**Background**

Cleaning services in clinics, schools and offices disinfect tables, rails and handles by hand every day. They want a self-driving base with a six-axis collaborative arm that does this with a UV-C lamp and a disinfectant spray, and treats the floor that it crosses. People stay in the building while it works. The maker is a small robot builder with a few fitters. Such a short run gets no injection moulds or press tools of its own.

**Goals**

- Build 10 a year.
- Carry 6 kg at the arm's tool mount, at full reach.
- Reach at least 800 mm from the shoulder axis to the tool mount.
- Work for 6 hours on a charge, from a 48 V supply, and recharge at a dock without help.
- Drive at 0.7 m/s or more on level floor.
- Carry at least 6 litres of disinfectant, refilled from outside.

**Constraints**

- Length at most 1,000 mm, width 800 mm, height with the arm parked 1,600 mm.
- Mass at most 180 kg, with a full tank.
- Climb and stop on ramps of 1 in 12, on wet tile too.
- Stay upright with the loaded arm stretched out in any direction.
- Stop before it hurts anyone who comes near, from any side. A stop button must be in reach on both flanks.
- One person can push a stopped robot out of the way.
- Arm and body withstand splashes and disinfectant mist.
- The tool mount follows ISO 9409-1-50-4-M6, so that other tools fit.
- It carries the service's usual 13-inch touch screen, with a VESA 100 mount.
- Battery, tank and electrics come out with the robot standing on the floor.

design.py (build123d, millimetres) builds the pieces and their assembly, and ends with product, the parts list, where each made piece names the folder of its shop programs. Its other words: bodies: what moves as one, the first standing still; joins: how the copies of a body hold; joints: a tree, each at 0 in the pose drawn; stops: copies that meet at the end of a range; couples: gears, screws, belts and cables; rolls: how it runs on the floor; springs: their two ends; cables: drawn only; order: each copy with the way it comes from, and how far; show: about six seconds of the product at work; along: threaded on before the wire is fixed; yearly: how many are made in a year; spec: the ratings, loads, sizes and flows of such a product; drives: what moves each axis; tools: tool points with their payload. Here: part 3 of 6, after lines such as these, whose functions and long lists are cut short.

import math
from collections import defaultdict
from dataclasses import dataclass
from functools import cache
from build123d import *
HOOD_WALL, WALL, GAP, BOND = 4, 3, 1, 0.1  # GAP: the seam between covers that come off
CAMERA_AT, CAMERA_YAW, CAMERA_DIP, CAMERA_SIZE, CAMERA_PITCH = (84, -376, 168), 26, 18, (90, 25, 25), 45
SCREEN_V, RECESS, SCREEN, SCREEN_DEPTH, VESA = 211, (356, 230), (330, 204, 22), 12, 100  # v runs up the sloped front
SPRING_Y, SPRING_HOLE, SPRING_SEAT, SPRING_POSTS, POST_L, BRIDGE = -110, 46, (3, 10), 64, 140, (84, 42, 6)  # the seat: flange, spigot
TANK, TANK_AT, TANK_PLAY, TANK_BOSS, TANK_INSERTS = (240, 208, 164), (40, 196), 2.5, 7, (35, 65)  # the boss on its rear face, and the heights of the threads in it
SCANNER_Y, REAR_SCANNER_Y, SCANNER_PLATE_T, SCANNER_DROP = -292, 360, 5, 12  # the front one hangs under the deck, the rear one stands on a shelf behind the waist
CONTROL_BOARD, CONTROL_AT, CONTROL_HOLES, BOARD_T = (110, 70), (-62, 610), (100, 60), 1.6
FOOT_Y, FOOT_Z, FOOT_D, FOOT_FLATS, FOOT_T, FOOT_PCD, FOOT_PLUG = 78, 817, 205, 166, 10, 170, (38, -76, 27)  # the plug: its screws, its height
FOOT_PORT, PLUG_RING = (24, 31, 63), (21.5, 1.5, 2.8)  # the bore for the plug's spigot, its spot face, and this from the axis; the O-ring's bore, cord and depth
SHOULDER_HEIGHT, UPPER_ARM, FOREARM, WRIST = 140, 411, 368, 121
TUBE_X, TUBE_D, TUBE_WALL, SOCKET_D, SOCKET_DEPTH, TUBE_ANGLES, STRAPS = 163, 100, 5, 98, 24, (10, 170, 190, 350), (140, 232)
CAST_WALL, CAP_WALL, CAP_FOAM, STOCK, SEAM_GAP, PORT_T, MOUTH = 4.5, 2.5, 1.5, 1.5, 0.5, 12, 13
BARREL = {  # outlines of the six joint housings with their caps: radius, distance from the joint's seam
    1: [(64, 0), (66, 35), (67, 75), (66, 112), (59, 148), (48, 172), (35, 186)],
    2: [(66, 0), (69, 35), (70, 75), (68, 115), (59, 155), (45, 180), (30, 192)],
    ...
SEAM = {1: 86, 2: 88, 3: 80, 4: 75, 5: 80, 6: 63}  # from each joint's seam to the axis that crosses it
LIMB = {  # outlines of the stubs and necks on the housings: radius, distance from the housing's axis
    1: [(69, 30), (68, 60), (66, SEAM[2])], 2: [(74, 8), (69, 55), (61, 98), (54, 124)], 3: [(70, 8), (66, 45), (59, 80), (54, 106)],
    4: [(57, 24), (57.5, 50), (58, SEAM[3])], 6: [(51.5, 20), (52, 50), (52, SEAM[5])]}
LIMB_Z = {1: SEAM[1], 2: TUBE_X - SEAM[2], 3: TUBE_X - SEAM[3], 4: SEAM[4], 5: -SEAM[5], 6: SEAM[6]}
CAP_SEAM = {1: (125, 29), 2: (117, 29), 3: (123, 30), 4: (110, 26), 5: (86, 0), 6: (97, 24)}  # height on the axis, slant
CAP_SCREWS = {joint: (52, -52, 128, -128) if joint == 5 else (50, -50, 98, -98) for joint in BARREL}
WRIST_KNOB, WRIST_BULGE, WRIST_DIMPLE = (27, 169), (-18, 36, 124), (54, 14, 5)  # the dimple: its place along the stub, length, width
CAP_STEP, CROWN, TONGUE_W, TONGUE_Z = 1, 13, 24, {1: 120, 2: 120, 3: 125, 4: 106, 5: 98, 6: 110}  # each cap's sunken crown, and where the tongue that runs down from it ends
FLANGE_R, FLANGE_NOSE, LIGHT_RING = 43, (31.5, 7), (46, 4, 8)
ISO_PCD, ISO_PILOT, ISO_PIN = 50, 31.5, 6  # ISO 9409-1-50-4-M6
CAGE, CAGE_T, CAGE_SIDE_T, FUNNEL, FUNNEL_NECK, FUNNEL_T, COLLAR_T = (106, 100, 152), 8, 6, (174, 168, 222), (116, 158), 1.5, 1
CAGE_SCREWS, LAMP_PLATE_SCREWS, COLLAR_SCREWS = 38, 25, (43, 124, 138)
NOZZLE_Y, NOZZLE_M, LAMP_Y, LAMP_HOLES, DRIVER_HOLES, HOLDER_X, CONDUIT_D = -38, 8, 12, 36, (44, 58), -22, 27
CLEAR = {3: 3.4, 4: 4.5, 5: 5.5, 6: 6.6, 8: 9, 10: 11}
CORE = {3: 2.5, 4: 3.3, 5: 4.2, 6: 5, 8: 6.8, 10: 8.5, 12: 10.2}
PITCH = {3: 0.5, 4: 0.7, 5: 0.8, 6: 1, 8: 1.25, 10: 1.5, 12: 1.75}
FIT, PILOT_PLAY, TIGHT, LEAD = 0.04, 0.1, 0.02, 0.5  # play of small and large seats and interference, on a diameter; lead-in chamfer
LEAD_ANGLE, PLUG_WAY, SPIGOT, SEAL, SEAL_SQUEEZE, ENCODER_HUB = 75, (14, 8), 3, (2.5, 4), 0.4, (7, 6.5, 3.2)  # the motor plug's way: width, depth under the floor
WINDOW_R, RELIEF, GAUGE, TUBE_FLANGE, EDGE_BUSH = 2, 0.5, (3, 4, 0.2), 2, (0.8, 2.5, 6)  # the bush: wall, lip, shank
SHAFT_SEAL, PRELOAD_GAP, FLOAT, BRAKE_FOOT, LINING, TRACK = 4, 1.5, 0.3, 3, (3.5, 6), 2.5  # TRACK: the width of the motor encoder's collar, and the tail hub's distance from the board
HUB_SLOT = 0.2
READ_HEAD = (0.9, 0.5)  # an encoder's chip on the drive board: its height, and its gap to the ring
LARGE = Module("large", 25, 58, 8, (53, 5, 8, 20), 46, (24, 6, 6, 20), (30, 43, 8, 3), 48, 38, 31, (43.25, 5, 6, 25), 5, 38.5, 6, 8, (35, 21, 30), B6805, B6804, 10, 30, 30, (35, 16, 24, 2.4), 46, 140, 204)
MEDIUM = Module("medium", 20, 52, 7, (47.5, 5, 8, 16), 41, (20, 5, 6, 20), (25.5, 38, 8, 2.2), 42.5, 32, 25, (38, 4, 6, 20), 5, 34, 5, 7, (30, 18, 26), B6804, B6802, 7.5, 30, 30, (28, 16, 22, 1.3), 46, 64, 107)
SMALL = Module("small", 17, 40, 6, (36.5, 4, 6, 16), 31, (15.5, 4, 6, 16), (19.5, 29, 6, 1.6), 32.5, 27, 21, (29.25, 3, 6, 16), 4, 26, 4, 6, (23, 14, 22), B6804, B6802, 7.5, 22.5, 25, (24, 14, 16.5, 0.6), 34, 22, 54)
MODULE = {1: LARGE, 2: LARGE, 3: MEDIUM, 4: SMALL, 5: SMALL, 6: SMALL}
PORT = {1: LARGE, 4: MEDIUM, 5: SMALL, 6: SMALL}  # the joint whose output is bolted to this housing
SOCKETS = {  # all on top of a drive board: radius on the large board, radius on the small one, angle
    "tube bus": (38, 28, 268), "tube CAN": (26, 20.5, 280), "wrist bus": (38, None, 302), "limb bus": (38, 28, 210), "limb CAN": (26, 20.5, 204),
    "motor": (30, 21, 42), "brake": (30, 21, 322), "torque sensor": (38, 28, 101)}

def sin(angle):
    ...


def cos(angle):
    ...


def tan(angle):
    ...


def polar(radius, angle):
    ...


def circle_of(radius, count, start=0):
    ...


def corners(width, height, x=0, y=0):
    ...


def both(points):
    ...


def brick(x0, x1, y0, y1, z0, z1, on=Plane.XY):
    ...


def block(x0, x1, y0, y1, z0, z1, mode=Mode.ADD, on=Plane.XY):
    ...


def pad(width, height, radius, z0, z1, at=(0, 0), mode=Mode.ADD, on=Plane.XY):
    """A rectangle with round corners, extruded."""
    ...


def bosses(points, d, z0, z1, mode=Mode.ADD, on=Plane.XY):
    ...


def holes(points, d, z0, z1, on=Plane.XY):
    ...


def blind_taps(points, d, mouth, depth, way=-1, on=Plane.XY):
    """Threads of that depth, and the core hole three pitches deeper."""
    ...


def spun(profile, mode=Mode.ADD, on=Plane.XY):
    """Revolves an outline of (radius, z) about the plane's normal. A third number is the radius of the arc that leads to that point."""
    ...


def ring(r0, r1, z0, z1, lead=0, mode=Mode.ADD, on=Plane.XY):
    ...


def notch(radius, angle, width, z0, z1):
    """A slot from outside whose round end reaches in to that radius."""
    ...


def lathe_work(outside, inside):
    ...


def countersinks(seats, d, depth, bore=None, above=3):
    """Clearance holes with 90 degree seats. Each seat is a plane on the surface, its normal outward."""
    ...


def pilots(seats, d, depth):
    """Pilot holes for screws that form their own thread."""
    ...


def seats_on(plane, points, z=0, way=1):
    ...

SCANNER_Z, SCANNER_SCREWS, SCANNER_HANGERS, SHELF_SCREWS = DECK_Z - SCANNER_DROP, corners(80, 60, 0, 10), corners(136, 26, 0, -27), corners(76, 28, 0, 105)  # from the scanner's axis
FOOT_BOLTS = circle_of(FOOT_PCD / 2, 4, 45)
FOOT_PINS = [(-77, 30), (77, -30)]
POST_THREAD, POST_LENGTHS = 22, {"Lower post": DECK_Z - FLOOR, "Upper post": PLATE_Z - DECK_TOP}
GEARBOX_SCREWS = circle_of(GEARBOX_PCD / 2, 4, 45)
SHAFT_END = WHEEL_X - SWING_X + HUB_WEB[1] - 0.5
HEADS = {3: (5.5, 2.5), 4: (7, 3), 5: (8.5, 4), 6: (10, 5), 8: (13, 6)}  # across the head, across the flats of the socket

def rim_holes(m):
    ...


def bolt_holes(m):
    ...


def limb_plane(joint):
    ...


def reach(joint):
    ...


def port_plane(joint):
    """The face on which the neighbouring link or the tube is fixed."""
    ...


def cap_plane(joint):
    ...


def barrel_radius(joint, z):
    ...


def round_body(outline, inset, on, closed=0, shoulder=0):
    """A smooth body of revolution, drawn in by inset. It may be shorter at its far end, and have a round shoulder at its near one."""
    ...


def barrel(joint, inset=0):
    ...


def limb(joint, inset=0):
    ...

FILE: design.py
def cap_seats(joint):
    """For each of the cap's screws: its seat on the housing, and the depth of the pad behind it."""
    height, slant = CAP_SEAM[joint]
    out = []
    for angle in CAP_SCREWS[joint]:
        rim = round(height - tan(slant) * cos(angle) * barrel_radius(joint, height))
        out.append((Plane((*polar(barrel_radius(joint, rim - 9), angle), rim - 9), x_dir=(-sin(angle), cos(angle), 0), z_dir=(cos(angle), sin(angle), 0)),
                    barrel_radius(joint, rim - 9) - barrel_radius(joint, rim + 5) + CAST_WALL + 0.7))
    return out


def tube_seats(joint):
    """The two pairs of screws that pin the tube in a neck."""
    along, (r0, d0), (r1, d1) = reach(joint) - SOCKET_DEPTH / 2, *LIMB[joint][-2:]
    radius = round(r1 + (r0 - r1) * (d1 - along) / (d1 - d0)) - 1
    return [Plane(limb_plane(joint).location * Plane((*polar(radius, a), along), z_dir=(*polar(1, a), 0)).location) for a in TUBE_ANGLES]


def port_bore(joint):
    return PORT[joint].pilot if joint in PORT else SOCKET_D / 2


@cache
def housing_skin(joint):
    with BuildPart() as skin:
        add(barrel(joint))
        add(limb(joint))
        if joint == 6:
            along, length, width = WRIST_DIMPLE
            with BuildSketch(Plane((-along, 1 - LIMB[joint][1][0], LIMB_Z[joint]), x_dir=(1, 0, 0), z_dir=(0, -1, 0))):
                SlotOverall(length, width, rotation=50)
            extrude(amount=3, taper=-20, mode=Mode.SUBTRACT)
    return skin.part


@cache
def housing_room(joint):
    """The room that the sand core leaves."""
    m, port = MODULE[joint], port_plane(joint)
    with BuildPart() as room:
        add(barrel(joint, CAST_WALL))
        add(limb(joint, CAST_WALL))
        holes([(0, 0)], 2 * BARREL[joint][0][0] - 2, -5, MOUTH)
        holes([(0, 0)], 2 * barrel_radius(joint, m.seat) - 4, m.seat - STOCK, m.seat + m.bulkhead + STOCK)
        holes([(0, 0)], 150, -PORT_T if joint in PORT else -SOCKET_DEPTH - 5, 5, port)
        for seat, depth in cap_seats(joint):
            block(-7, 7, -8, 20, -depth, 0, Mode.SUBTRACT, seat)
        bosses([(0, 0)], 2 * (m.flange + 1 - STOCK), -STOCK, MOUTH + 1)
        bosses([(0, 0)], 2 * (m.carrier - STOCK), m.seat - STOCK - 1, m.seat + m.bulkhead + STOCK + 1)
        if joint in PORT:
            bosses([(0, 0)], 2 * (port_bore(joint) - STOCK), -PORT_T - 1, STOCK, on=port)
        else:
            spun([(0, STOCK), (SOCKET_D / 2 - STOCK, STOCK), (SOCKET_D / 2 - STOCK, STOCK - SOCKET_DEPTH), (SOCKET_D / 2 - 4, STOCK - SOCKET_DEPTH), (SOCKET_D / 2 - 4, -SOCKET_DEPTH - 6), (0, -SOCKET_DEPTH - 6)], on=port)
    return room.part


def spot_radius(m):
    return m.bolts[0] + HEADS[m.bolts[1]][0] / 2 + 1


@cache
def make_housing(joint):
    # The pattern maker's fillets inside the casting are not drawn
    m, port, bore = MODULE[joint], port_plane(joint), port_bore(joint)
    with BuildPart() as housing:
        add(housing_skin(joint))
        split(bisect_by=cap_plane(joint), keep=Keep.BOTTOM) if joint != 5 else holes([(0, 0)], 116, 0, 100, cap_plane(joint))
        add(housing_room(joint), mode=Mode.SUBTRACT)
        holes([(0, 0)], 2 * BARREL[joint][0][0] + 4, -1, SEAM_GAP)
        holes([(0, 0)], 2 * (m.flange + SEAL[0]), 0, SEAL[1] + 1)
        holes([(0, 0)], 2 * (m.flange + 1), 0, MOUTH + 1)
        holes([(0, 0)], 2 * (m.reducer + 1), m.seat - STOCK - 1, m.seat)
        holes([(0, 0)], 2 * spot_radius(m), m.seat + m.bulkhead, m.seat + m.bulkhead + STOCK + 1)
        holes([(0, 0)], 2 * m.carrier, m.seat, m.seat + m.bulkhead)
        holes(bolt_holes(m), CLEAR[m.bolts[1]], m.seat, m.seat + m.bulkhead)
        holes([(m.bolts[0], 0)], m.pin + TIGHT, m.seat, m.seat + m.bulkhead)
        spun([(0, 0), (bore + LEAD, 0), (bore, -LEAD), *((r, -PORT_T - 1 if joint in PORT else -SOCKET_DEPTH) for r in (bore, 0))], Mode.SUBTRACT, port)
        if joint in PORT:
            port_holes(PORT[joint], PORT_T + 1, port)
        else:
            countersinks(tube_seats(joint), 4, 12, above=5)
        for seat, depth in cap_seats(joint):
            countersinks([seat], 3, depth + 1)
    return housing.part


def port_holes(m, depth, on=Plane.XY):
    """Threads for a torque sensor's rim, and the hole for its dowel."""
    holes(rim_holes(m), m.rim[1], -depth, 0, on)
    holes([(m.rim[0], 0)], CORE[m.rim[1]], -depth, 0, on)


def cap_step(joint):
    """The shallow recess round a cap's crown, and the tongue that runs down from it. The wrist's crown is its knob."""
    tip, top = BARREL[joint][-1]
    with BuildPart() as recess:
        pad(TONGUE_W, 100, 9, tip - 4, 80, (0, TONGUE_Z[joint] + 50), on=Plane.YZ)
        if joint != 6:
            bosses([(0, 0)], 160, top - CROWN, top + 1)
        add(barrel(joint, CAP_STEP), mode=Mode.SUBTRACT)
        holes([(0, 0)], 2 * (tip - 2), top - CROWN, top + 1)
    return recess.part


@cache
def make_cap(joint):
    (tip, top), seam = BARREL[joint][-1], cap_plane(joint).offset(GAP)
    with BuildPart() as cap:
        add(barrel(joint))
        add(cap_step(joint), mode=Mode.SUBTRACT)
        if joint == 6:
            x, r, z = WRIST_BULGE
            add(Pos(x, 0, 0) * round_body([(r - 3, z - 22), (r, z), (r - 5, z + 16), (r - 19, z + 29)], 0, Plane.XY))
            tip, top = WRIST_KNOB
            spun([(0, 140), (tip + 4, 140), (tip, top - 2), (tip - 2, top), (0, top)])
            holes([(0, 0)], 2 * (tip - CAP_WALL), 140, top - CAP_WALL - 1)
        add(barrel(joint, CAP_WALL), mode=Mode.SUBTRACT)
        for seat, depth in cap_seats(joint):
            add(brick(-5, 5, 0, 23, -depth - 4, 0, seat) & barrel(joint, CAP_STEP))
        split(bisect_by=seam)
        for seat, depth in cap_seats(joint):
            block(-5, 5, -5.5, 22, -depth - 6.6, -depth - 0.2, on=seat)
            pilots([seat.offset(-depth)], 3, 8)
        spun([(0, top - 0.8), (tip - 6, top - 0.8), (tip - 5, top), (0, top)], Mode.SUBTRACT)
    return cap.part


@cache
def make_cap_gasket(joint):
    """Foam at its free thickness, drawn flat; the cap squeezes it by a third."""
    (height, slant), middle = CAP_SEAM[joint], cap_plane(joint).offset(GAP / 2)

    def edge(angle, inset):
        z = height
        for _ in range(4):
            x, y = polar(barrel_radius(joint, z) - inset, angle)
            z = height + GAP / 2 / cos(slant) - x * tan(slant)
        return tuple(middle.to_local_coords(Vector(x, y, z)))[:2]

    with BuildPart() as gasket:
        with BuildSketch():
            for inset, mode in ((0.6, Mode.ADD), (3.8, Mode.SUBTRACT)):
                with BuildLine():
                    Spline([edge(angle, inset) for angle in range(0, 360, 15)], periodic=True)
                make_face(mode=mode)
        extrude(amount=CAP_FOAM, dir=(0, 0, 1))
    return gasket.part


TUBE_START = reach(2) - SOCKET_DEPTH
TUBE_LENGTH = UPPER_ARM - reach(3) + SOCKET_DEPTH - TUBE_START
TUBE_SCREWS = [Plane((*polar(SOCKET_D / 2, a), z), z_dir=(*polar(1, a), 0)) for z in (SOCKET_DEPTH / 2, TUBE_LENGTH - SOCKET_DEPTH / 2) for a in TUBE_ANGLES]


def arm_tube_profile():
    r, bore, seat = SOCKET_D / 2 - 0.05, TUBE_D / 2 - TUBE_WALL, SOCKET_DEPTH + 0.5
    end = [(r - LEAD, 0), (r, LEAD), (r, seat), (TUBE_D / 2, seat)]
    return [*end, *((x, TUBE_LENGTH - z) for x, z in end[::-1])], [(bore, 0), (bore, TUBE_LENGTH)]


@cache
def make_arm_tube():
    with BuildPart() as tube:
        lathe_work(*arm_tube_profile())
        for seat in TUBE_SCREWS:
            holes([(0, 0)], 4, -6, 1, seat)
    return tube.part


FOOT_H, FOOT_WAY = SHOULDER_HEIGHT - SEAM[1], 18  # the way passes an XT60 plug
PLUG_SCREWS, PLUG_SEAT = both([FOOT_PLUG[:2]]), Plane((0, -FOOT_PORT[2], FOOT_PLUG[2] - FOOT_H), x_dir=(1, 0, 0), z_dir=(0, -1, 0))


def foot_profile():
    r, top, bore = BARREL[1][0][0], FOOT_T - FOOT_H, LARGE.pilot
    return ([(FOOT_D / 2 - LEAD, -FOOT_H), (FOOT_D / 2, LEAD - FOOT_H), (FOOT_D / 2, top - 1), (FOOT_D / 2 - 1, top), (r + 11, top), (r, -9, 62), (r, -LEAD), (r - LEAD, 0)],
            [(r - 6, -FOOT_H), (r - 6, -PORT_T - 1), (bore, -PORT_T - 1), (bore, -LEAD), (bore + LEAD, 0)])


@cache
def make_foot():
    with BuildPart() as foot:
        lathe_work(*foot_profile())
        block(-FOOT_FLATS / 2, FOOT_FLATS / 2, -FOOT_FLATS / 2, FOOT_FLATS / 2, -FOOT_H, 0, Mode.INTERSECT)
        port_holes(LARGE, PORT_T + 1)
        for points, d in ((FOOT_BOLTS, CLEAR[8]), (FOOT_PINS, 6.1), (PLUG_SCREWS, 4)):
            holes(points, d, -FOOT_H, FOOT_T - FOOT_H)
        bore, spot = FOOT_PORT[0] / 2, FOOT_PORT[1] / 2
        spun([(0, -10), (bore, -10), (bore, -LEAD), (bore + LEAD, 0), (spot, 0), (spot, 20), (0, 20)], Mode.SUBTRACT, PLUG_SEAT)
    return foot.part


FLANGE_H = WRIST - SEAM[6]
ISO_HOLES, FLANGE_ROOM = circle_of(ISO_PCD / 2, 4, 45), 38
FLANGE_SOCKET, RING_LEAD = Plane((FLANGE_R, 0, -32), z_dir=(1, 0, 0)), Plane((-FLANGE_R, 0, -9), z_dir=(-1, 0, 0))


def tool_flange_profile():
    (nose, high), bore, collar = FLANGE_NOSE, SMALL.pilot, BARREL[6][0][0] - 1
    return ([(nose - LEAD, -FLANGE_H), (nose, LEAD - FLANGE_H), (nose, high - FLANGE_H), (FLANGE_R - 1, high - FLANGE_H), (FLANGE_R, high + 1 - FLANGE_H),
             (FLANGE_R, -LIGHT_RING[1]), (collar, -LIGHT_RING[1]), (collar, -LEAD), (collar - LEAD, 0)],
            [(ISO_PILOT / 2 + LEAD, -FLANGE_H), (ISO_PILOT / 2, LEAD - FLANGE_H), (ISO_PILOT / 2, 6 - FLANGE_H), (10, 6 - FLANGE_H), (10, -FLANGE_ROOM), (bore, -FLANGE_ROOM), (bore, -LEAD), (bore + LEAD, 0)])


@cache
def make_tool_flange():
    with BuildPart() as flange:
        lathe_work(*tool_flange_profile())
        blind_taps(rim_holes(SMALL), SMALL.rim[1], 0, 12)
        holes([(SMALL.rim[0], 0)], CORE[SMALL.rim[1]], -9, 0)
        blind_taps(ISO_HOLES, 6, -FLANGE_H, 11, 1)  # ISO 9409-1-50-4-M6
        holes([(0, ISO_PCD / 2)], ISO_PIN, -FLANGE_H, 8 - FLANGE_H)
        holes([(0, 0)], 8, -14, 1, FLANGE_SOCKET)
        holes([(0, 0)], 3, -14, 1, RING_LEAD)
    return flange.part


# ---- Inside of a joint, in three sizes
def hub_holes(m):
    return circle_of(m.hub[0], m.hub[2], 30)


def hub_pins(m):
    return circle_of(m.hub[0], 2)


def hub_slots(m, stock=0):
    """The pilot alone centres the hub: the dowels are free along the radius, and bear on the flanks of these slots."""
    with BuildSketch() as slots:
        with Locations(hub_pins(m)):
            SlotCenterToCenter(HUB_SLOT, m.hub[1] + TIGHT - 2 * stock)
    return slots.sketch


def sensor_profile(m):
    """Only its hub bears on the reducer: spokes and rim stand back."""
    pilot, nose, t, bore = m.pilot - PILOT_PLAY / 2, m.tube + 4 - FIT / 2, m.flange_t, m.tube + 0.5
    return ([(pilot - LEAD, -SPIGOT), (pilot, LEAD - SPIGOT), (pilot, 0), (m.flange - 0.3, 0), (m.flange, 0.3), (m.flange, t - RELIEF - LEAD), (m.flange - LEAD, t - RELIEF),
             (m.spokes[0] - 0.2, t - RELIEF), (m.spokes[0] - 0.7, t), (nose, t), (nose, t + 2), (nose - LEAD, t + 2 + LEAD)],
            [(bore + LEAD, -SPIGOT), (bore, LEAD - SPIGOT), (bore, t + 2), (bore + LEAD, t + 2 + LEAD)])


def sensor_windows(m, stock=0, corner=WINDOW_R):
    inner, outer, count, width = m.spokes
    with BuildSketch() as windows:
        Circle(outer - stock)
        Circle(inner + stock, mode=Mode.SUBTRACT)
        with PolarLocations((inner + outer) / 2, count):
            Rectangle(outer - inner + 4, width + 2 * stock, mode=Mode.SUBTRACT)
        fillet(windows.vertices(), corner)
    return windows.sketch


@cache
def make_torque_sensor(m):
    """The output flange: hub and rim are joined by thin blades, which bend under torque and are stiff against tilting. It is hardened and tempered to 42 HRC."""
    with BuildPart() as flange:
        lathe_work(*sensor_profile(m))
        for openings in (sensor_windows(m), hub_slots(m)):
            extrude(openings, amount=m.flange_t, both=True, mode=Mode.SUBTRACT)
        for points, d in ((rim_holes(m), CLEAR[m.rim[1]]), (hub_holes(m), CLEAR[m.hub[1]]), ([(m.rim[0], 0)], m.rim[1] - 1 - TIGHT)):
            holes(points, d, -SPIGOT, m.flange_t)
    return flange.part


def gauge_seats(m):
    """A full bridge: both flanks of two opposite spokes, at their roots."""
    radius, level = m.spokes[0] + WINDOW_R + GAUGE[0] / 2, (m.flange_t - RELIEF - SPIGOT) / 2
    return [Plane((end * radius, side * m.spokes[3] / 2, level), x_dir=(1, 0, 0), z_dir=(0, side, 0)) for end in (-1, 1) for side in (-1, 1)]


def tube_end(m):
    return m.board_z + 6.5 + ENCODER_HUB[1]


def cable_tube_profile(m):
    """Flange, press seat in the torque sensor, body with the journal of the tail bearing, end for the encoder ring."""
    first, last, bore, flange, seat = -SPIGOT - TUBE_FLANGE, tube_end(m), m.tube - 1, m.tube + 3, m.tube + 0.5 + FIT / 2
    body, end, journal = m.tube + TIGHT / 4, m.tube - FIT / 2, m.tail_z + m.tail[3]
    return ([(flange - 0.3, first), (flange, first + 0.3), (flange, -SPIGOT), (seat, -SPIGOT), (seat, m.flange_t + 1), (body, m.flange_t + 2.5), (body, journal), (end, journal + 0.5),
             (end, last - 0.3), (end - 0.2, last)], [(bore + 0.3, first), (bore, first + 0.3), (bore, last - 0.2), (bore + 0.2, last)])


@cache
def make_cable_tube(m):
    """Its bore passes the bus's plug: an XT60 in the large joints, an XT30 in the others."""
    with BuildPart() as tube:
        lathe_work(*cable_tube_profile(m))
    return tube.part


@cache
def make_edge_bush(m):
    """It is slit, and is pushed into a mouth of the tube round the leads. z = 0 is the mouth."""
    wall, lip, shank = EDGE_BUSH
    seat = m.tube - 1 + FIT / 2
    with BuildPart() as bush:
        spun([(seat - wall, -shank), (seat - 0.3, -shank), (seat, 1 - shank), (seat, 0), (seat + lip, 0), (seat + lip, lip), (seat - wall + lip, lip), (seat - wall, 0, -lip)])
    return bush.part


def carrier_profile(m):
    """The rear bearing goes in from the end. It floats in its seat, and a wave spring under the brake loads it."""
    r, (stator, _, _), seat, width = m.carrier - FIT, m.stator, (m.bearing[2] + TIGHT) / 2, m.bearing[3]
    shoulder = m.rear - FLOAT
    return ([(m.reducer - LEAD, m.back), (m.reducer, m.back + LEAD), (m.reducer, m.seat - LEAD), (m.reducer - LEAD, m.seat), (r, m.seat), (r, m.end - 1), (r - 1, m.end)],
            [(stator + 1.3, m.back), (stator + 1, m.back + 0.3), (stator + 1, m.back + width + 2), (stator + FIT, m.back + width + 2), (stator + FIT, m.floor - 3), (stator - 0.8, m.floor - 3),
             (stator - 0.8, m.floor), (seat - 2.5, m.floor), (seat - 2.5, shoulder), (seat, shoulder), (seat, m.end - 0.3), (seat + 0.3, m.end)])


def lead_notch(m):
    """How far in the way for the motor's lead reaches."""
    return m.lead - m.lead_d / 2 - 0.5


@cache
def make_motor_carrier(m):
    with BuildPart() as carrier:
        lathe_work(*carrier_profile(m))
        holes(bolt_holes(m), CLEAR[m.bolts[1]], m.back, m.seat)
        holes([(m.bolts[0], 0)], m.pin + TIGHT, m.back, m.seat)
        blind_taps(circle_of(m.pillar, 3), 3, m.end, 6.5)
        notch(lead_notch(m), LEAD_ANGLE, PLUG_WAY[0], m.floor - PLUG_WAY[1], m.end)
    return carrier.part


def shield_profile(m):
    """It holds the shaft seal and the front bearing, which locates the rotor."""
    r, seat, seal, low, high = m.stator[0] + 1 - FIT / 2, (m.bearing[2] + TIGHT) / 2, m.bearing[2] / 2 - 2, m.back + 1.8 - SHAFT_SEAL, m.back + 2 + m.bearing[3]
    return ([(r - LEAD, low), (r, low + LEAD), (r, high - 0.3), (r - 0.3, high)],
            [(seal + 0.3, low), (seal, low + 0.3), (seal, m.back + 2), (seat, m.back + 2), (seat, high - LEAD), (seat + LEAD, high)])


@cache
def make_bearing_shield(m):
    with BuildPart() as shield:
        lathe_work(*shield_profile(m))
    return shield.part


@cache
def make_shaft_seal(bearing):
    """It keeps the reducer's grease out of the motor. Its lip and its rubber rim are drawn free."""
    lip, rim = bearing[1] / 2 - 0.25, bearing[2] / 2 - 2 + 0.05
    with BuildPart() as seal:
        spun([(lip + 1, 0), (lip + 1.8, 0), (lip + 1.8, 2.6), (rim - 1.2, 2.6), (rim - 1.2, 0), (rim, 0), (rim, SHAFT_SEAL - 0.5), (rim - 0.3, SHAFT_SEAL), (lip + 1, SHAFT_SEAL), (lip, 1)])
    return seal.part


@cache
def make_wave_spring(bearing):
    """Four waves, drawn 0.2 higher than the room that it has."""
    r, t, swing = bearing[2] / 2 - 0.3, 0.3, (PRELOAD_GAP + 0.2 - 0.3) / 2
    with BuildPart() as spring:
        with BuildSketch(Plane.XZ):
            with BuildLine():
                waves = [Spline([((r - 1) * k / 8, swing * (1 + cos(45 * k)) - 0.2 + up) for k in range(-10, 11)]) for up in (0, t)]
                for k in (0, 1):
                    Line(waves[0] @ k, waves[1] @ k)
            make_face()
        extrude(amount=r + 1, both=True)
        ring(r - 2, r, -1, 3, mode=Mode.INTERSECT)
    return spring.part


def shaft_middle(m):
    return round(m.bearing[4] - 0.6) / 2


def shaft_profile(m):
    """Nose for the wave generator, front bearing, magnet ring against its collar, rear bearing, tail for brake and encoder."""
    nose, seat, middle, first, last, bore = m.shaft - 0.5 + 0.75 * TIGHT, m.shaft + TIGHT / 4, shaft_middle(m), m.back - 13, m.last, m.tube + 0.5
    front, tail = m.back + 2 + m.bearing[3], m.shaft - 0.5 - FIT / 2
    return ([(nose - 0.3, first), (nose, first + 0.6), (nose, m.back - 3), (seat - 0.2, m.back - 3), (seat, m.back - 2.5), (seat, front), (middle, front), (middle, m.floor - 3), (middle + 1.5, m.floor - 3),
             (middle + 1.5, m.floor - 1.5), (middle, m.floor - 1.5), (middle, m.rear), (seat, m.rear), (seat, m.end + 0.5), (seat - 0.2, m.end + 1), (tail, m.end + 1), (tail, last - 0.6), (tail - 0.3, last)],
            [(bore, first), (bore, last)])


def shaft_flats(m):
    """They carry the torque to the wave generator and from the brake."""
    return (m.back - 13, m.back - 3), (m.end + 1, m.last)


@cache
def make_rotor_shaft(m):
    with BuildPart() as shaft:
        lathe_work(*shaft_profile(m))
        for z0, z1 in shaft_flats(m):
            block(m.flat - FIT / 2, 20, -10, 10, z0, z1, Mode.SUBTRACT)
    return shaft.part


def tail_hub_profile(m):
    """A lip rests on the rotor's end; beyond it lie the sealed tail bearing inside, and the motor's encoder ring outside."""
    low, top, body, track = m.end + m.brake[1] + FLOAT, m.board_z - TRACK, m.disc - 1.5, m.disc - TRACK - FIT / 2
    bore, lip, seat = m.shaft - 0.5, m.tube + 0.75, (m.tail[2] + TIGHT) / 2
    return ([(body - 0.3, low), (body, low + 0.3), (body, top - TRACK), (track, top - TRACK), (track, top - 0.3), (track - 0.3, top)],
            [(bore + 0.3, low), (bore, low + 0.3), (bore, m.last), (lip, m.last), (lip, m.last + 1), (seat - 1.5, m.last + 1), (seat - 1.5, m.tail_z), (seat, m.tail_z), (seat, top - 0.3), (seat + 0.3, top)])


def set_screw_seat(m):
    return Plane((m.flat - FIT / 2, 0, m.last - 2), z_dir=(1, 0, 0))


@cache
def make_tail_hub(m):
    """It centres the cable tube in the rotor, shuts the gap between them, and comes off for a change of the brake."""
    with BuildPart() as hub:
        lathe_work(*tail_hub_profile(m))
        holes([(0, 0)], 3, 0, m.disc, set_screw_seat(m))
    return hub.part


def socket(m, name):
    large, small, angle = SOCKETS[name]
    return polar(small if m is SMALL else large, angle)


@cache
def make_drive_board(m):
    with BuildPart() as board:
        ring(m.tube + 1.5, m.board, 0, BOARD_T)
        holes(circle_of(m.pillar, 3), 3.2, 0, BOARD_T)
    return board.part


@cache
def make_reducer(m):
    """Circular spline, and the outer ring of the crossed-roller bearing."""
    t, out, pilot = m.flange_t, m.cup + 3.05, m.stator[0] + 1
    with BuildPart() as case:
        spun([(out, t + 1.5), (m.reducer - 1, t + 1.5), (m.reducer, t + 2.5), (m.reducer, m.back), (pilot, m.back), (pilot, m.back - 2.5), (m.cup + 0.05, m.back - 2.5), (m.cup + 0.05, t + 13.05),
              (out, t + 13.05), (out, t + 10), (out + 3, t + 7), (out, t + 4)])
        holes(bolt_holes(m), m.bolts[1], m.back - 2.6 * m.bolts[1], m.back)
        holes([(m.bolts[0], 0)], m.pin - TIGHT, m.back - 6, m.back)
    return case.part


@cache
def make_flexspline(m):
    """The flexible cup, and the inner ring of the crossed-roller bearing."""
    t, out = m.flange_t, m.cup + 3
    with BuildPart() as cup:
        spun([(m.tube + 4 + LEAD, t), (out, t), (out, t + 4), (out + 3, t + 7), (out, t + 10), (out, t + 13), (m.cup, t + 13), (m.cup, m.back - 3), (m.cup - 0.8, m.back - 3), (m.cup - 0.8, t + 13),
              (m.tube + 4, t + 13), (m.tube + 4, t + LEAD)])
        holes(hub_holes(m), m.hub[1], t, t + 13)
        holes(hub_pins(m), m.hub[1] - TIGHT, t, t + 8)
    return cup.part


@cache
def make_wave_generator(m):
    with BuildPart() as cam:
        ring(m.shaft - 0.5, m.cup - 0.85, m.back - 13, m.back - 3, 0.2)
        block(m.flat, m.shaft, -5, 5, m.back - 12.8, m.back - 3.2)
    return cam.part


@cache
def make_stator(m):
    outside, inside, length = m.stator
    low, high = m.floor - 3 - length, m.floor - 3
    with BuildPart() as stator:
        ring(inside, outside, low, high, 0.3)
        with PolarLocations((inside + outside - 3) / 2, 12, 15):
            with Locations((0, 0, (low + high) / 2)):
                Box(outside - inside - 2, 1.5, length, mode=Mode.SUBTRACT)
    return stator.part


@cache
def make_magnet_ring(m):
    with BuildPart() as rotor:
        ring(shaft_middle(m) + FIT / 2, m.stator[1] - 0.5, m.floor - 1 - m.stator[2], m.floor - 3, 0.3)
    return rotor.part


@cache
def make_bearing_ring(bearing, outer):
    _, bore, outside, width, inner = bearing
    with BuildPart() as race:
        ring(inner / 2 + 0.25, outside / 2, 0, width, 0.3) if outer else ring(bore / 2, inner / 2, 0, width, 0.3)
    return race.part


@cache
def make_brake(m):
    (r, height, lining, _), inner = m.brake, m.shaft + 3
    with BuildPart() as body:
        ring(inner, r, 0, height)
        ring(inner, m.pillar + 3.2, 0, BRAKE_FOOT)
        ring(inner - 1, lining + 0.5, LINING[0] - 0.15, LINING[1] + 0.15, mode=Mode.SUBTRACT)
        for angle in (0, 120, 240):
            notch(m.pillar - 4.5, angle, 9, BRAKE_FOOT, height)
        holes(circle_of(m.pillar, 3), CLEAR[3], 0, BRAKE_FOOT)
        notch(lead_notch(m), LEAD_ANGLE, m.lead_d + 3, 0, height)
    return body.part


@cache
def make_brake_disc(m):
    """It slides on the rotor's flat, and finds its place between the brake's faces."""
    (_, height, lining, _), bore, hub, low = m.brake, m.shaft - 0.5, m.shaft + 2.5, 1 + FLOAT
    with BuildPart() as disc:
        spun([(bore, low), (hub, low), (hub, LINING[0]), (lining, LINING[0]), (lining, LINING[1]), (hub, LINING[1]), (hub, height), (bore, height)])
        block(m.flat, m.shaft, -5, 5, low, height)
    return disc.part


@cache
def make_motor_encoder(m):
    """A collar on the tail hub carries the face with the two tracks, of 32 and 31 pole pairs, that an iC-MU read head asks for."""
    with BuildPart() as magnet:
        ring(m.disc - TRACK, m.disc, 0, TRACK + BOND)
        ring(*m.code, TRACK + BOND, 2 * TRACK - sum(READ_HEAD))
    return magnet.part


@cache
def make_joint_encoder(m):
    """It has the motor encoder's two tracks. Its slit hub is clamped on the cable tube, so that the gap can be set and the board under it changed."""
    bore, (wall, hub, aside) = m.tube + FIT / 4, ENCODER_HUB
    with BuildPart() as disc:
        spun([(bore + 0.3, -hub - 2), (m.disc, -hub - 2), (m.disc, -hub), (m.tube + wall, -hub), (m.tube + wall, 0), (bore, 0), (bore, -hub - 1.7)])
        ring(*m.code, m.board_z + BOARD_T + sum(READ_HEAD) - tube_end(m), -hub - 2)
        block(-0.5, 0.5, 0, m.disc, -hub, 0, Mode.SUBTRACT)
        block(0, m.disc, 0, m.disc, -hub, 0.5 - hub, Mode.SUBTRACT)
        block(3, m.disc, m.tube, m.disc, -hub, 0, Mode.SUBTRACT)
        holes([(m.tube + aside, -3)], CLEAR[3], 0, 3, Plane.YZ)
        holes([(m.tube + aside, -3)], 3, -m.disc, 0, Plane.YZ)
    return disc.part


@cache
def make_gap_seal(m):
    """Its lip is drawn free, and is squeezed by the housing's bore."""
    lip = m.flange + SEAL[0] + SEAL_SQUEEZE
    with BuildPart() as seal:
        spun([(m.flange + TIGHT, 0.4), (lip - 1, 0.4), (lip - 1, SEAL[1] - 2), (lip, SEAL[1] - 1), (lip - 1, SEAL[1]), (m.flange + TIGHT, SEAL[1])])
    return seal.part


# ---- Fittings on the arm ----
@cache
def make_foot_plug():
    """The connector box on the foot, with the lead's hooded plug. The bus is gripped in the box, and enters the foot through a spigot with an O-ring and a rounded mouth."""
    (x, y, _), (ring_bore, cord, depth), low = FOOT_PLUG, PLUG_RING, FOOT_T - FOOT_H
    spigot, collar, groove, way, neck = (FOOT_PORT[0] - PILOT_PLAY) / 2, FOOT_PORT[1] / 2 - 1.5, (ring_bore + PILOT_PLAY) / 2, FOOT_WAY / 2, 79 - FOOT_PORT[2]
    hood = Plane((18, -96, low + 4), x_dir=(cos(-32), sin(-32), 0), z_dir=(sin(-32), -cos(-32), 0))
    with BuildPart() as plug:
        block(-30, 30, -104, -78, low + 1, low + 32)
        for side in (-1, 1):
            block(side * 28, side * (x + 6), -84, y + 5, low, low + 3)
        with BuildSketch(hood):
            Polygon((0, 0), (84, 0), (70, 40), (44, 40), (0, 24), align=None)
        extrude(amount=14, both=True)
        pad(26, 16, 2, 13.2, 14, (56, 25), Mode.SUBTRACT, hood)
        spun([(way, neck), (collar, neck), (collar, 0.3), (spigot, 0.3), (spigot, 0.7 * cord - depth), (groove, 0.7 * cord - depth), (groove, -0.7 * cord - depth), (spigot, -0.7 * cord - depth),
              (spigot, -6), (spigot - LEAD, -6.5), (way + 2, -6.5), (way, -4.5, 2)], on=PLUG_SEAT)
        holes(PLUG_SCREWS, CLEAR[4], low, low + 3)
        holes(PLUG_SCREWS, 12, low + 3, low + 50)
    return plug.part


@cache
def make_network_box():
    """A flat case whose lid lies in a frame."""
    with BuildPart() as case:
        pad(90, 55, 3, 0, 18)
        pad(86, 51, 2, 17, 18, mode=Mode.SUBTRACT)
        pad(84, 49, 1, 17, 18)
    return case.part


@cache
def make_flange_socket():
    with BuildPart() as receptacle:
        spun([(0, -9), (4, -9), (4, 0), (6, 0), (6, 7), (4, 7), (4, 1.5), (0, 1.5)])
    return receptacle.part


@cache
def make_socket_cap():
    with BuildPart() as cap:
        spun([(0, 2.5), (4, 2.5), (4, 7), (6.5, 7), (6.5, 10), (5.5, 11), (0, 11)])
    return cap.part


HOLDER_REACH, HOLDER_DROP, BUCKLE = 88, 26, -57


@cache
def make_strap():
    with BuildPart() as strap:
        ring(TUBE_D / 2, TUBE_D / 2 + 2.5, -11, 11)
        block(TUBE_D / 2 + 0.5, HOLDER_REACH - 21, -14, 14, -11, 11)
        block(HOLDER_REACH - 27, HOLDER_REACH - 21, -10, 10, -HOLDER_DROP - 8, 0)
        block(BUCKLE - 5, -TUBE_D / 2 - 1, -7, 7, -11, 11)
        block(BUCKLE - 6, 2 - TUBE_D / 2, -1, 1, -12, 12, Mode.SUBTRACT)
        holes([(BUCKLE, 0)], 4, -7, 0, Plane.XZ)
        holes([(BUCKLE, 0)], CLEAR[4], 0, 7, Plane.XZ)
    return strap.part


@cache
def make_conduit_ring():
    r = CONDUIT_D / 2 + 1.5
    with BuildPart() as ball:
        spun([(r + 2, -10), (r + 4, -10), (21, -4), (21, 4), (r + 4, 10), (r + 2, 10), (r, 3), (r, -3)])
    return ball.part


CLAMP_RING = (23, 19)


@cache
def make_conduit_clamp():
    y, z = CLAMP_RING
    with BuildPart() as clamp:
        block(-8, 8, -7, y, 0, 3)
        bosses([CLAMP_RING], 2 * z - 0.4, -8, 8, on=Plane.YZ)
        holes([CLAMP_RING], CONDUIT_D + 2, -8, 8, Plane.YZ)
        holes([(0, 0)], CLEAR[4], 0, 3)
    return clamp.part


# ---- Tool, drawn from the flange's face with z upward ----
PLATE_HALF = CAGE[0] / 2 - CAGE_SIDE_T
CLAMP_SEAT = Plane((HOLDER_X, -CAGE[1] / 2, -CAGE_T / 2), x_dir=(-1, 0, 0), z_dir=(0, -1, 0))
LAMP_SCREWS, DRIVER_SCREWS = both([(LAMP_HOLES, LAMP_Y)]), corners(*DRIVER_HOLES, 0, LAMP_Y)
LAMP_LEAD_HOLE = (24, -34)


def edge_seats(y, z):
    return [Plane((side * PLATE_HALF, way * y, z), z_dir=(side, 0, 0)) for side in (-1, 1) for way in (-1, 1)]


@cache
def make_tool_adapter():
    with BuildPart() as plate:
        block(-PLATE_HALF, PLATE_HALF, -CAGE[1] / 2, CAGE[1] / 2, -CAGE_T, 0)
        bosses([(0, 0)], ISO_PILOT - PILOT_PLAY, 0, 4)
        holes(ISO_HOLES, CLEAR[6], -CAGE_T, 0)
        holes([(0, ISO_PCD / 2)], ISO_PIN - TIGHT, -CAGE_T, 0)
        for seat in [*edge_seats(CAGE_SCREWS, -CAGE_T / 2), CLAMP_SEAT]:
            blind_taps([(0, 0)], 4, 0, 9, on=seat)
    return plate.part


@cache
def make_lamp_plate():
    with BuildPart() as plate:
        block(-PLATE_HALF, PLATE_HALF, -CAGE[1] / 2, CAGE[1] / 2, 0, CAGE_T)
        holes([(0, NOZZLE_Y)], NOZZLE_M, 0, CAGE_T)
        holes([LAMP_LEAD_HOLE], 10, 0, CAGE_T)
        holes(LAMP_SCREWS, 4, 0, CAGE_T)
        holes(DRIVER_SCREWS, CLEAR[4], 0, CAGE_T)
        for seat in edge_seats(LAMP_PLATE_SCREWS, CAGE_T / 2):
            blind_taps([(0, 0)], 4, 0, 9, on=seat)
    return plate.part


SIDE_SINKS = [*both([(CAGE_SCREWS, -CAGE_T / 2)]), *both([(LAMP_PLATE_SCREWS, CAGE_T / 2 - CAGE[2])])]
COLLAR_HOLES = both([(COLLAR_SCREWS[0], -z) for z in COLLAR_SCREWS[1:]])

@cache
def make_cage_side():
    """Drawn flat: x is the tool's y."""
    with BuildPart() as plate:
        block(-CAGE[1] / 2, CAGE[1] / 2, -CAGE[2], 2, 0, CAGE_SIDE_T)
        for x, y in both([(21, -36), (21, -88)]):
            pad(32, 44, 4, 0, CAGE_SIDE_T, (x, y), Mode.SUBTRACT)
        countersinks(seats_on(Plane.XY, SIDE_SINKS, CAGE_SIDE_T), 4, CAGE_SIDE_T)
        holes(COLLAR_HOLES, 3, 0, CAGE_SIDE_T)
    return plate.part


NECK = [size + 2 * FUNNEL_T + 0.6 for size in CAGE[:2]]
SENSOR, SENSOR_EYES = (26, 10, 8), both([(9, -1)])
TARGET_SENSOR = Plane((0, -CAGE[1] / 2 - 1, -FUNNEL_NECK[1] - 1), x_dir=(1, 0, 0), z_dir=(0, 0, -1))  # it looks the way of lamp and nozzle; its flank shows in the hood's wall


def sensor_body(on, play=0, past=0, mode=Mode.ADD):
    width, depth, height = SENSOR
    pad(width + 2 * play, height + 2 * play, 2, -depth / 2 - past, depth / 2 + past, (0, height / 2), mode, Plane(on.location * Plane.XZ.location))


@cache
def make_target_sensor():
    with BuildPart() as sensor:
        sensor_body(Plane.XY)
        holes(SENSOR_EYES, 3.5, SENSOR[2] - 0.5, SENSOR[2])
    return sensor.part


@cache
def make_funnel():
    """The flared hood round lamp and nozzle."""
    with BuildPart() as funnel:
        for wall, mode in ((0, Mode.ADD), (FUNNEL_T, Mode.SUBTRACT)):
            for z, (width, depth) in ((-FUNNEL_NECK[0], NECK), (-FUNNEL_NECK[1], NECK), (-FUNNEL[2], FUNNEL[:2])):
                with BuildSketch(Plane.XY.offset(z)):
                    RectangleRounded(width - 2 * wall, depth - 2 * wall, 1.8 - wall)
            loft(ruled=True, mode=mode)
        holes(COLLAR_HOLES, CLEAR[3], -70, 70, Plane.YZ)
        block(-SENSOR[0] / 2 - 2, SENSOR[0] / 2 + 2, -SENSOR[1] / 2, 0.5, -3, 2, on=TARGET_SENSOR)  # the seat that aims the sensor
        sensor_body(TARGET_SENSOR, BOND, 2, Mode.SUBTRACT)
    return funnel.part


COLLAR_R = 2


@cache
def make_collar_half():
    """An angle that covers the front and the right of the hood's neck; its twin is turned half round."""
    x, y, t = NECK[0] / 2, NECK[1] / 2, COLLAR_T
    with BuildPart() as collar:
        with BuildSketch(Plane.XY.offset(1 - FUNNEL_NECK[1])) as angle:
            Polygon((0.5 - x, -y), (0.5 - x, -y - t), (x + t, -y - t), (x + t, y - 0.5), (x, y - 0.5), (x, -y), align=None)
            fillet(angle.sketch_local.vertices().sort_by_distance((x, -y, 0))[0], COLLAR_R - 0.5)
            fillet(angle.sketch_local.vertices().sort_by_distance((x + t, -y - t, 0))[0], COLLAR_R - 0.5 + t)
        extrude(amount=FUNNEL_NECK[1] - FUNNEL_NECK[0], dir=(0, 0, 1))
        holes(COLLAR_HOLES, CLEAR[3], 0, 70, Plane.YZ)
    return collar.part


@cache
def make_tool_lamp():
    with BuildPart() as lamp:
        pad(2 * LAMP_HOLES + 12, 44, 4, -3, 0)
        pad(58, 44, 4, -16, 0)
        pad(50, 36, 3, -16, -15, mode=Mode.SUBTRACT)
        holes(both([(LAMP_HOLES, 0)]), CLEAR[4], -3, 0)
    return lamp.part


@cache
def make_lamp_driver():
    with BuildPart() as driver:
        pad(64, 70, 3, 0, 122)
        holes([(x, y - LAMP_Y) for x, y in DRIVER_SCREWS], 4, 0, 10)
    return driver.part


@cache
def make_nozzle():
    with BuildPart() as nozzle:
        spun([(0.4, -26), (4, -26), (7, -20), (7, -8), (NOZZLE_M / 2, -8), (NOZZLE_M / 2, CAGE_T), (2, CAGE_T), (2, CAGE_T + 12), (1.2, CAGE_T + 12), (1.2, -22)])
        with BuildSketch():
            RegularPolygon(7, 6, major_radius=False)
            Circle(3, mode=Mode.SUBTRACT)
        extrude(amount=-8)
    return nozzle.part


# ---- List of pieces ----
WHITE, ORANGE, BLACK = "#f2f2f0 paint", "#f4580c paint", "#161616 plastic"
ALU, ALU_SHEET, STEEL = "aluminium 6061-T6", "aluminium 5052-H32", "steel C45"
JOINT_NAMES = {1: "Base", 2: "Shoulder", 3: "Elbow", 4: "Roll", 5: "Forearm", 6: "Wrist"}
STANDARDS = {"Cap screw": "ISO4762 M", "Button screw": "ISO7380 M", "Countersunk screw": "ISO10642 M", "Tapping screw": "TAPPING "}
pieces = {}


def made(material, finish, *names):
    for name in names:
        pieces[name] = {"folder": name.lower().replace(" ", "_"), "material": material, "finish": finish}


def bought(name, what, material, finish, grams, *threads):
    pieces[name] = {"bought": what, "material": material, "finish": finish, "grams": grams, **({"threads": list(threads)} if threads else {})}


def thread(d, z0, z1, at=(0, 0), male=False, pitch=None):
    return {"male": male, "d": d, "pitch": pitch or PITCH[d], "from": [*(round(v, 3) for v in at), z0], "to": [*(round(v, 3) for v in at), z1]}


made("mild steel S235", "#202020 paint", "Chassis plate", "Tank strap", "Spring bridge")
made(ALU, "aluminium", "Deck", "Arm plate", "Swing arm", "Pivot block", "Spring seat", "Wheel hub", "Arm tube", "Tool flange")
made(ALU_SHEET, "aluminium", "Left brace", "Right brace", "Screen bracket", "Collar half", "Scanner plate", "Scanner shelf")
made("aluminium 6063-T6", "aluminium", *POST_LENGTHS)
made("spring steel", "zinc steel", "Drive spring")
made("ABS", WHITE, "Right skirt", "Left skirt", "Right side cover", "Left side cover", "Hood", "Rear door")
made("ABS", ORANGE, "Right inlay", "Left inlay")
made("PA12", ORANGE, "Front panel", "Rear cover", "Rear hatch", "Bumper", "Front waist", "Rear waist")
made("PA12", WHITE, "Roof dish", "Screen bezel", "Window frame", *(f"{name} cap" for name in JOINT_NAMES.values()))
made("PA12", "#e4e4e0 plastic", "Roof rail", "Cover hook", "Door frame", "Stop support")
made("PA12", "#e4e4e0 paint", "Funnel", "Drip tray")
made("PA12", "#141414 paint", "Lamp shroud")
made("foam", "#b4b4b4 rubber", "Dish gasket", *(f"{name} cap gasket" for name in JOINT_NAMES.values()))
made("aluminium A356", WHITE, *(f"{name} housing" for name in JOINT_NAMES.values()))
made(ALU, "#9a9da0 paint", "Foot")
made(ALU, "#141414 paint", "Tool adapter", "Lamp plate", "Cage side")
made("FR4", "#1c6b32 plastic", "Control board", "Large drive board", "Small drive board")

for name, what, finish, grams in (
        ("Battery", "lithium iron phosphate battery 48 V 50 Ah with protection board, thermistor, charge gauge on CAN and switched, fused charging port", "#26303c plastic", 24000),
        ("Pump", "diaphragm pump 24 V 25 W, 5 bar, with strainer and bypass, FKM valves", BLACK, 620), ("Spray valve", "solenoid valve 24 V 5 W, stainless and FKM", BLACK, 210),
        ("Floor lamp", "UV-C LED bar 275 nm, 24 V 30 W", "aluminium", 750), ("Charge diodes", "dual ideal diode module 80 V 2 x 30 A, common output", "aluminium", 110),
        ("Arm controller", "DC robot controller 48 V 40 A with separate logic supply, safe stops 1 and 2, safely limited speed, a safe output for the folded pose and a brake release input", "#3a3d42 paint", 12000),
        ("Inertial sensor", "inertial sensor, USB 5 V", BLACK, 30), ("Tilt switch", "damped two-channel safety tilt switch 24 V, opens beyond 1.5 degrees any way", BLACK, 60), ("Computer", "fanless computer 12 V 60 W", "#202020 paint", 1500),
        ("Wheel driver", "two-axis servo driver 48 V 2 x 15 A with safe stops 1 and 2, safely limited speed, safe brake outputs and a release input", "#202020 paint", 650),
        ("Safety relay", "programmable two-channel safety relay 24 V with delayed outputs and monitored reset", "#e8c010 plastic", 300),
        ("Converter 24 V", "DC converter 48 V to 24 V 8 A, fused and current-limited", "aluminium", 300),
        ("Converter 12 V", "DC converter 48 V to 12 V 10 A, fused and current-limited", "aluminium", 300),
        ("Contactor", "DC contactor 48 V 100 A with precharge and mirror contact, coil 24 V", BLACK, 380), ("Main fuse", "fuse holder with fuse 58 V 63 A", BLACK, 90),
        ("Auxiliary fuse", "fuse holder with fuse 58 V 3 A", BLACK, 30)):
    bought(name, what, "aluminium" if "plastic" not in finish else "PA6", finish, grams)
GEAR_MOTOR, CASTER, CAMERA = "brushless gear motor 48 V 200 W, planetary gearbox 35:1, with encoder and 24 V brake", "swivel caster 75, 100 kg", "stereo depth camera, USB 5 V 2 W"
bought("Gear motor", GEAR_MOTOR, "steel", "#202020 paint", 4300, *(thread(6, 0, -14, p) for p in GEARBOX_SCREWS))
bought("Gear motor shaft", GEAR_MOTOR, "steel", "steel", 290, thread(8, SHAFT_END, SHAFT_END - 19))
bought("Tyre", "polyurethane tyre 180 x 45", "TPU", "#1a3fb0 plastic", 410)
bought("Wheel washer", "shaft end washer 8.5 x 28 x 3", "steel", "zinc steel", 13)
bought("Caster plate", CASTER, "steel", "zinc steel", 230)
bought("Caster fork", CASTER, "steel", "zinc steel", 170)
bought("Caster wheel", CASTER, "PA6", "#55585a plastic", 110)
bought("Pivot bush", "sintered bronze bush 16 x 20 x 30", "sintered bronze", "bronze", 23)
bought("Pivot screw", "shoulder screw ISO 7379 16 x 45 M12", "steel", "blackened steel", 120, thread(12, -45, -63, male=True))
pieces.update({"Spring post": {"bought": f"ROD M8x{POST_L}"}, "Nut M8": {"bought": "ISO4032 M8"}, "Lock nut M8": {"bought": "ISO7040 M8"}, "Lock nut M4": {"bought": "ISO10511 M4"}})
bought("Spring washer", "washer 8.4 x 16 x 1.6", "steel", "zinc steel", 2)
bought("Slot nut", "slot nut 8, M6", "steel", "zinc steel", 11, thread(6, -1, -8.6))
bought("Tank", "HDPE tank 7 l with wide vented cap, level switch, three shut-off couplings, an inner pipe from the outlet to 4 above the floor and two inserts M5, filled", "HDPE", "#e8e8e0 plastic", 7600,
       *({**thread(5, 0, 0), "from": [0, TANK[1] / 2 + TANK_BOSS, z], "to": [0, TANK[1] / 2 - 1, z]} for z in TANK_INSERTS))
bought("Hose nipple", "hose nipple M8, tail 6", "stainless steel 316", "stainless steel", 8, thread(8, 0, -8, male=True))
bought("Safety edge", "pressure-sensitive safety edge, foam 30 x 70 on a bent carrier, 24 V, 8.2 kilohm", "foam", "#202020 rubber", 420)
bought("Swing lock", "electric parking caliper for a disc of 20, self-locking, holds 600 N, 24 V 12 W, with position switches", "aluminium", "#202020 paint", 850)
bought("Lamp brush", "strip brush 3 x 55, black horsehair, bent to a frame", "felt", "#101010 rubber", 70)
for hand in ("Right", "Left"):
    bought(f"{hand} seam seal", "tee sealing profile 19 x 6, closed-cell EPDM on an adhesive foot, cut to length", "foam", "#d8d8d6 rubber", 35)
pieces["Plug seal"] = {"bought": f"ORING {PLUG_RING[0]}x{PLUG_RING[1]}"}
bought("Contact block", "sprung charging contacts 58 V 20 A", "PA6", BLACK, 420)
bought("Contact strip", "sprung charging contacts 58 V 20 A", "copper", "copper", 20)
bought("Scanner", "safety laser scanner 106 x 102 x 80, 24 V 4 W, 275 degrees, field 3 m, two safe outputs, IP65", "aluminium", BLACK, 670, *(thread(4, 0, 10, p) for p in SCANNER_SCREWS))
bought("Depth camera", CAMERA, "aluminium", "aluminium", 66, *(thread(3, -CAMERA_SIZE[2], 4 - CAMERA_SIZE[2], p) for p in both([(CAMERA_PITCH / 2, 0)])))
bought("Depth camera glass", CAMERA, "glass", "#0a0a0c plastic", 5)
bought("Screen", "touch monitor 13.3 inch 12 V 10 W", "aluminium", BLACK, 1300, *(thread(4, -SCREEN[2], 8 - SCREEN[2], p) for p in corners(VESA, VESA)))
bought("Screen glass", "touch monitor 13.3 inch 12 V 10 W", "glass", "#a6d2ee plastic", 120)
bought("Speaker", "loudspeaker 57 mm 8 ohm 3 W", "steel", BLACK, 75)
bought("Wide camera", "wide-angle camera in a round housing, USB 5 V 1 W", "ABS", BLACK, 60)
bought("Face camera", "board camera with M12 lens, USB 5 V 1 W", "ABS", BLACK, 12)
bought("Dock camera", "board camera with M12 lens, USB 5 V 1 W", "ABS", BLACK, 12)
bought("Thermal camera", "thermal camera module, USB 5 V 1 W", "ABS", BLACK, 20)
bought("Sonar", "ultrasonic ranger 5 V 0.1 W", "ABS", "#2a2422 plastic", 12)
bought("Fan", "fan 80 x 25, 24 V 2 W", "PBT-GF30", BLACK, 85)
for name in ("Right light strip", "Left light strip"):
    bought(name, f"LED rope 24 V 8 W, opal, {name.split()[0].lower()}", "PVC", "#dceaff plastic", 45)
bought("Stop guard", "guard for a 22 mm stop button", "PA6", "#f0c000 plastic", 30)
PANEL_THREAD = thread(22, 0, -18, male=True, pitch=1.5)
bought("Stop button", "emergency stop switch 22 mm, latching, 24 V 3 A", "PA6", "#b81420 plastic", 40, PANEL_THREAD)
bought("Stop contacts", "clip-on collar with two break contacts 24 V 3 A, for a 22 mm switch", "PA6", BLACK, 30)
bought("Reset button", "push button 22 mm, one make contact 24 V 3 A", "PA6", "#1c4fb8 plastic", 30, PANEL_THREAD)
bought("Brake release button", "key switch 22 mm, spring return, make and break contact 24 V 3 A", "PA6", BLACK, 55, PANEL_THREAD)
bought("Arm release button", "shrouded push button 22 mm, spring return, one make contact 60 V 3 A", "PA6", "#f0c000 plastic", 35, PANEL_THREAD)
bought("Isolator", "battery isolator switch 48 V 100 A", "PA6", "#c8201c plastic", 130, PANEL_THREAD)
bought("Charge socket", "charging socket 58 V 20 A with cap and two break contacts 24 V, which the plug opens", "PA6", "#5a0e18 plastic", 80, PANEL_THREAD)
bought("Filler", "panel coupling with shut-off valve, hose tail 6, FKM seals", "PP", "#d8d8d4 plastic", 25, PANEL_THREAD)
for name, size, grams in (("Side grommet", "38 x 150 x 8", 14), ("Front grommet", "34 x 80 x 8", 8), ("Hose grommet", "28 x 8", 3), ("Lamp grommet", "20 x 6", 2),
                          ("Scanner grommet", "20 x 3 with a membrane", 2)):
    bought(name, f"cable grommet {size}", "rubber EPDM", "#202020 rubber", grams)
bought("Roof grommet", "slit cable entry seal 24 x 62, pierced for five leads", "rubber EPDM", "#202020 rubber", 10)
bought("Panel gasket", "flat gasket 22 x 44 x 1", "rubber EPDM", "#303030 rubber", 1)
bought("Panel nut", "panel nut M22 x 1.5", "PA6", BLACK, 3, thread(22, 0, 5, pitch=1.5))
bought("Network box", "network adapter, USB 5 V 2 W", "ABS", "#6c6c72 plastic", 110)
bought("Radio stick", "radio stick, USB 5 V 1 W", "ABS", "#a8a8aa plastic", 20)
PILLARS = {"Long pillar": (LARGE.rise, 8, 3), "Board pillar": (SMALL.rise, 8, 3), "Short pillar": (10, 5, 3), "Scanner pillar": (SCANNER_DROP, 7, 4)}
for name, (length, stud, d) in PILLARS.items():
    bought(name, f"hexagon pillar M{d} x {length}, male and female", "brass", "brass", length * d * d / 54, thread(d, 0, -stud, male=True), thread(d, length, length - 2 * d))
bought("Foot plug", "connector box with spigot and hooded plug 48 V 40 A, IP65", "zinc", "#5c5e62 paint", 330)
bought("Flange socket", "sensor socket M8, 4 poles, 60 V", "brass", "nickel", 6, thread(8, 0, -9, male=True, pitch=1), thread(8, 7, 1.5, pitch=1))
bought("Socket cap", "screw cap for a sensor socket M8, IP67", "PA6", BLACK, 1, thread(8, 7, 2.5, male=True, pitch=1))
bought("Light ring", "LED status ring 48 V 1 W, CAN", "PC", "#ff8f86 plastic", 9)
bought("Holder strap", "conduit holder with band clamp", "PA6", BLACK, 45, {**thread(4, 0, 0), "from": [BUCKLE, 1, 0], "to": [BUCKLE, 7, 0]})
bought("Holder ring", "conduit holder with band clamp", "PA6", BLACK, 14)
bought("Conduit protector", "protector ring for conduit 28", "PA6", BLACK, 14)
bought("Conduit clamp", "conduit clamp 28", "PA6", BLACK, 11)
bought("Tool lamp", "UV-C LED module 275 nm, 24 V 12 W", "aluminium", "aluminium", 110)
bought("Lamp driver", "LED driver and ranging interface 24 V 15 W", "aluminium", "#141414 paint", 520, *(thread(4, 0, 10, (x, y - LAMP_Y)) for x, y in DRIVER_SCREWS))
bought("Nozzle", "misting nozzle M8 with anti-drip valve, hose tail 4", "stainless steel 316", "stainless steel", 30, thread(NOZZLE_M, 0, CAGE_T, male=True))
bought("Target sensor", "distance sensor 5 V 0.1 W", "ABS", BLACK, 3)

# A joint's rated torque is its motor's, times 100, less a quarter for the reducer's losses, and no more than the reducer's limit for the mean torque; its peak is what the reducer bears.
# The rated load at full reach asks 1.2 N m of the shoulder's brake, 0.5 of the elbow's and 0.1 of the wrist's.
for m, (gear, stator, magnets, brake), rating in ((LARGE, (1300, 420, 130, 330), "500 W, 1.9 N m"), (MEDIUM, (850, 280, 80, 230), "280 W, 0.9 N m"), (SMALL, (500, 140, 30, 120), "120 W, 0.3 N m")):
    size = m.name.capitalize()
    reducer, motor = f"strain wave reducer size {m.gear}, 100:1, with crossed-roller bearing", f"frameless motor {2 * m.stator[0]} x {m.stator[2]}, 48 V {rating}"
    holder = f"spring-applied brake {2 * m.brake[0]} x {m.brake[1]}, {m.brake[3]} N m, 48 V 6 W"
    made("alloy steel 42CrMo4", "blackened steel", f"{size} torque sensor")
    made(ALU, "aluminium", f"{size} motor carrier", f"{size} bearing shield", f"{size} cable tube", f"{size} tail hub")
    made(STEEL, "steel", f"{size} rotor shaft")
    bought(f"{size} circular spline", reducer, "steel", "steel", round(0.58 * gear), *(thread(m.bolts[1], m.back, round(m.back - 2.6 * m.bolts[1], 1), p) for p in bolt_holes(m)))
    bought(f"{size} flexspline", reducer, "steel", "steel", round(0.3 * gear), *(thread(m.hub[1], m.flange_t, m.flange_t + 13, p) for p in hub_holes(m)))
    bought(f"{size} wave generator", reducer, "steel", "steel", round(0.12 * gear))
    bought(f"{size} stator", motor, "electrical steel M270-35A", "copper", stator)
    bought(f"{size} magnet ring", motor, "steel", "nickel", magnets)
    bought(f"{size} brake", holder, "steel", "blackened steel", round(0.8 * brake))
    bought(f"{size} brake disc", holder, "steel", "steel", round(0.2 * brake))
    nonius = f"magnetic nonius encoder ring, 32 and 31 pole pairs, poles of {m.pole:g}"
    bought(f"{size} motor encoder", f"{nonius}, bore {2 * (m.disc - TRACK):g}", "steel", "blackened steel", round(m.disc / 2))
    bought(f"{size} joint encoder", f"{nonius}, with clamping hub, bore {2 * m.tube:g}", "steel", "blackened steel", round(1.3 * m.disc),
           {**thread(3, 0, 0), "from": [-0.5, m.tube + ENCODER_HUB[2], -3], "to": [-7, m.tube + ENCODER_HUB[2], -3]})
    bought(f"{size} gap seal", f"lip seal for a shaft of {2 * m.flange}", "rubber NBR", "#303030 rubber", 4)
    for race in ("outer", "inner"):
        pieces[f"{size} bearing {race} ring"] = {"bought": f"BEARING {m.bearing[0]}"}
for m in (LARGE, SMALL):  # the medium joint shares these with the small one
    _, bore, outside, _, _ = m.bearing
    bought(f"Shaft seal {bore}", f"shaft seal G {bore} x {outside - 4} x {SHAFT_SEAL}", "rubber NBR", "#303030 rubber", 2)
    bought(f"Wave spring {outside}", f"wave spring for a bearing of {outside}, 40 N at {PRELOAD_GAP}", "spring steel", "steel", 0.5)
    pieces[f"Wave spring {outside}"]["flexible"] = True
    bought(f"Edge bush {2 * m.tube - 2:g}", f"slit edge bush for a bore of {2 * m.tube - 2:g}", "PA6", BLACK, 0.6)
    for race in ("outer", "inner"):
        pieces[f"Tail bearing {m.tail[0]} {race} ring"] = {"bought": f"BEARING {m.tail[0]}"}  # with rubbing seals, 2RS
bought("Strain gauge", "foil strain gauge 1000 ohm, grid 1 mm", "PET", "#c88a28 plastic", 0.01)
pieces["Set screw M3x5"] = {"bought": "ISO4026 M3x5"}


# ---- Where each copy stands, what holds it, and the order of assembly ----
# The screws of the joints, the tool, the wheels and the casters go in with thread locker, which is not listed as a join
# The cap screws of the joints are of class 12.9; two dowels in each hub, and one in each case, keep the bolted faces from slipping in a collision.
places, bodies = defaultdict(list), defaultdict(list, base=[])
joins, order, joints, couples, drives, stops, springs, wheels = ([] for _ in range(8))
X, Y, Z = Vector(1, 0, 0), Vector(0, 1, 0), Vector(0, 0, 1)
HERE = Plane.XY


def xyz(point, digits=3):
    return [round(v, digits) + 0 for v in point]
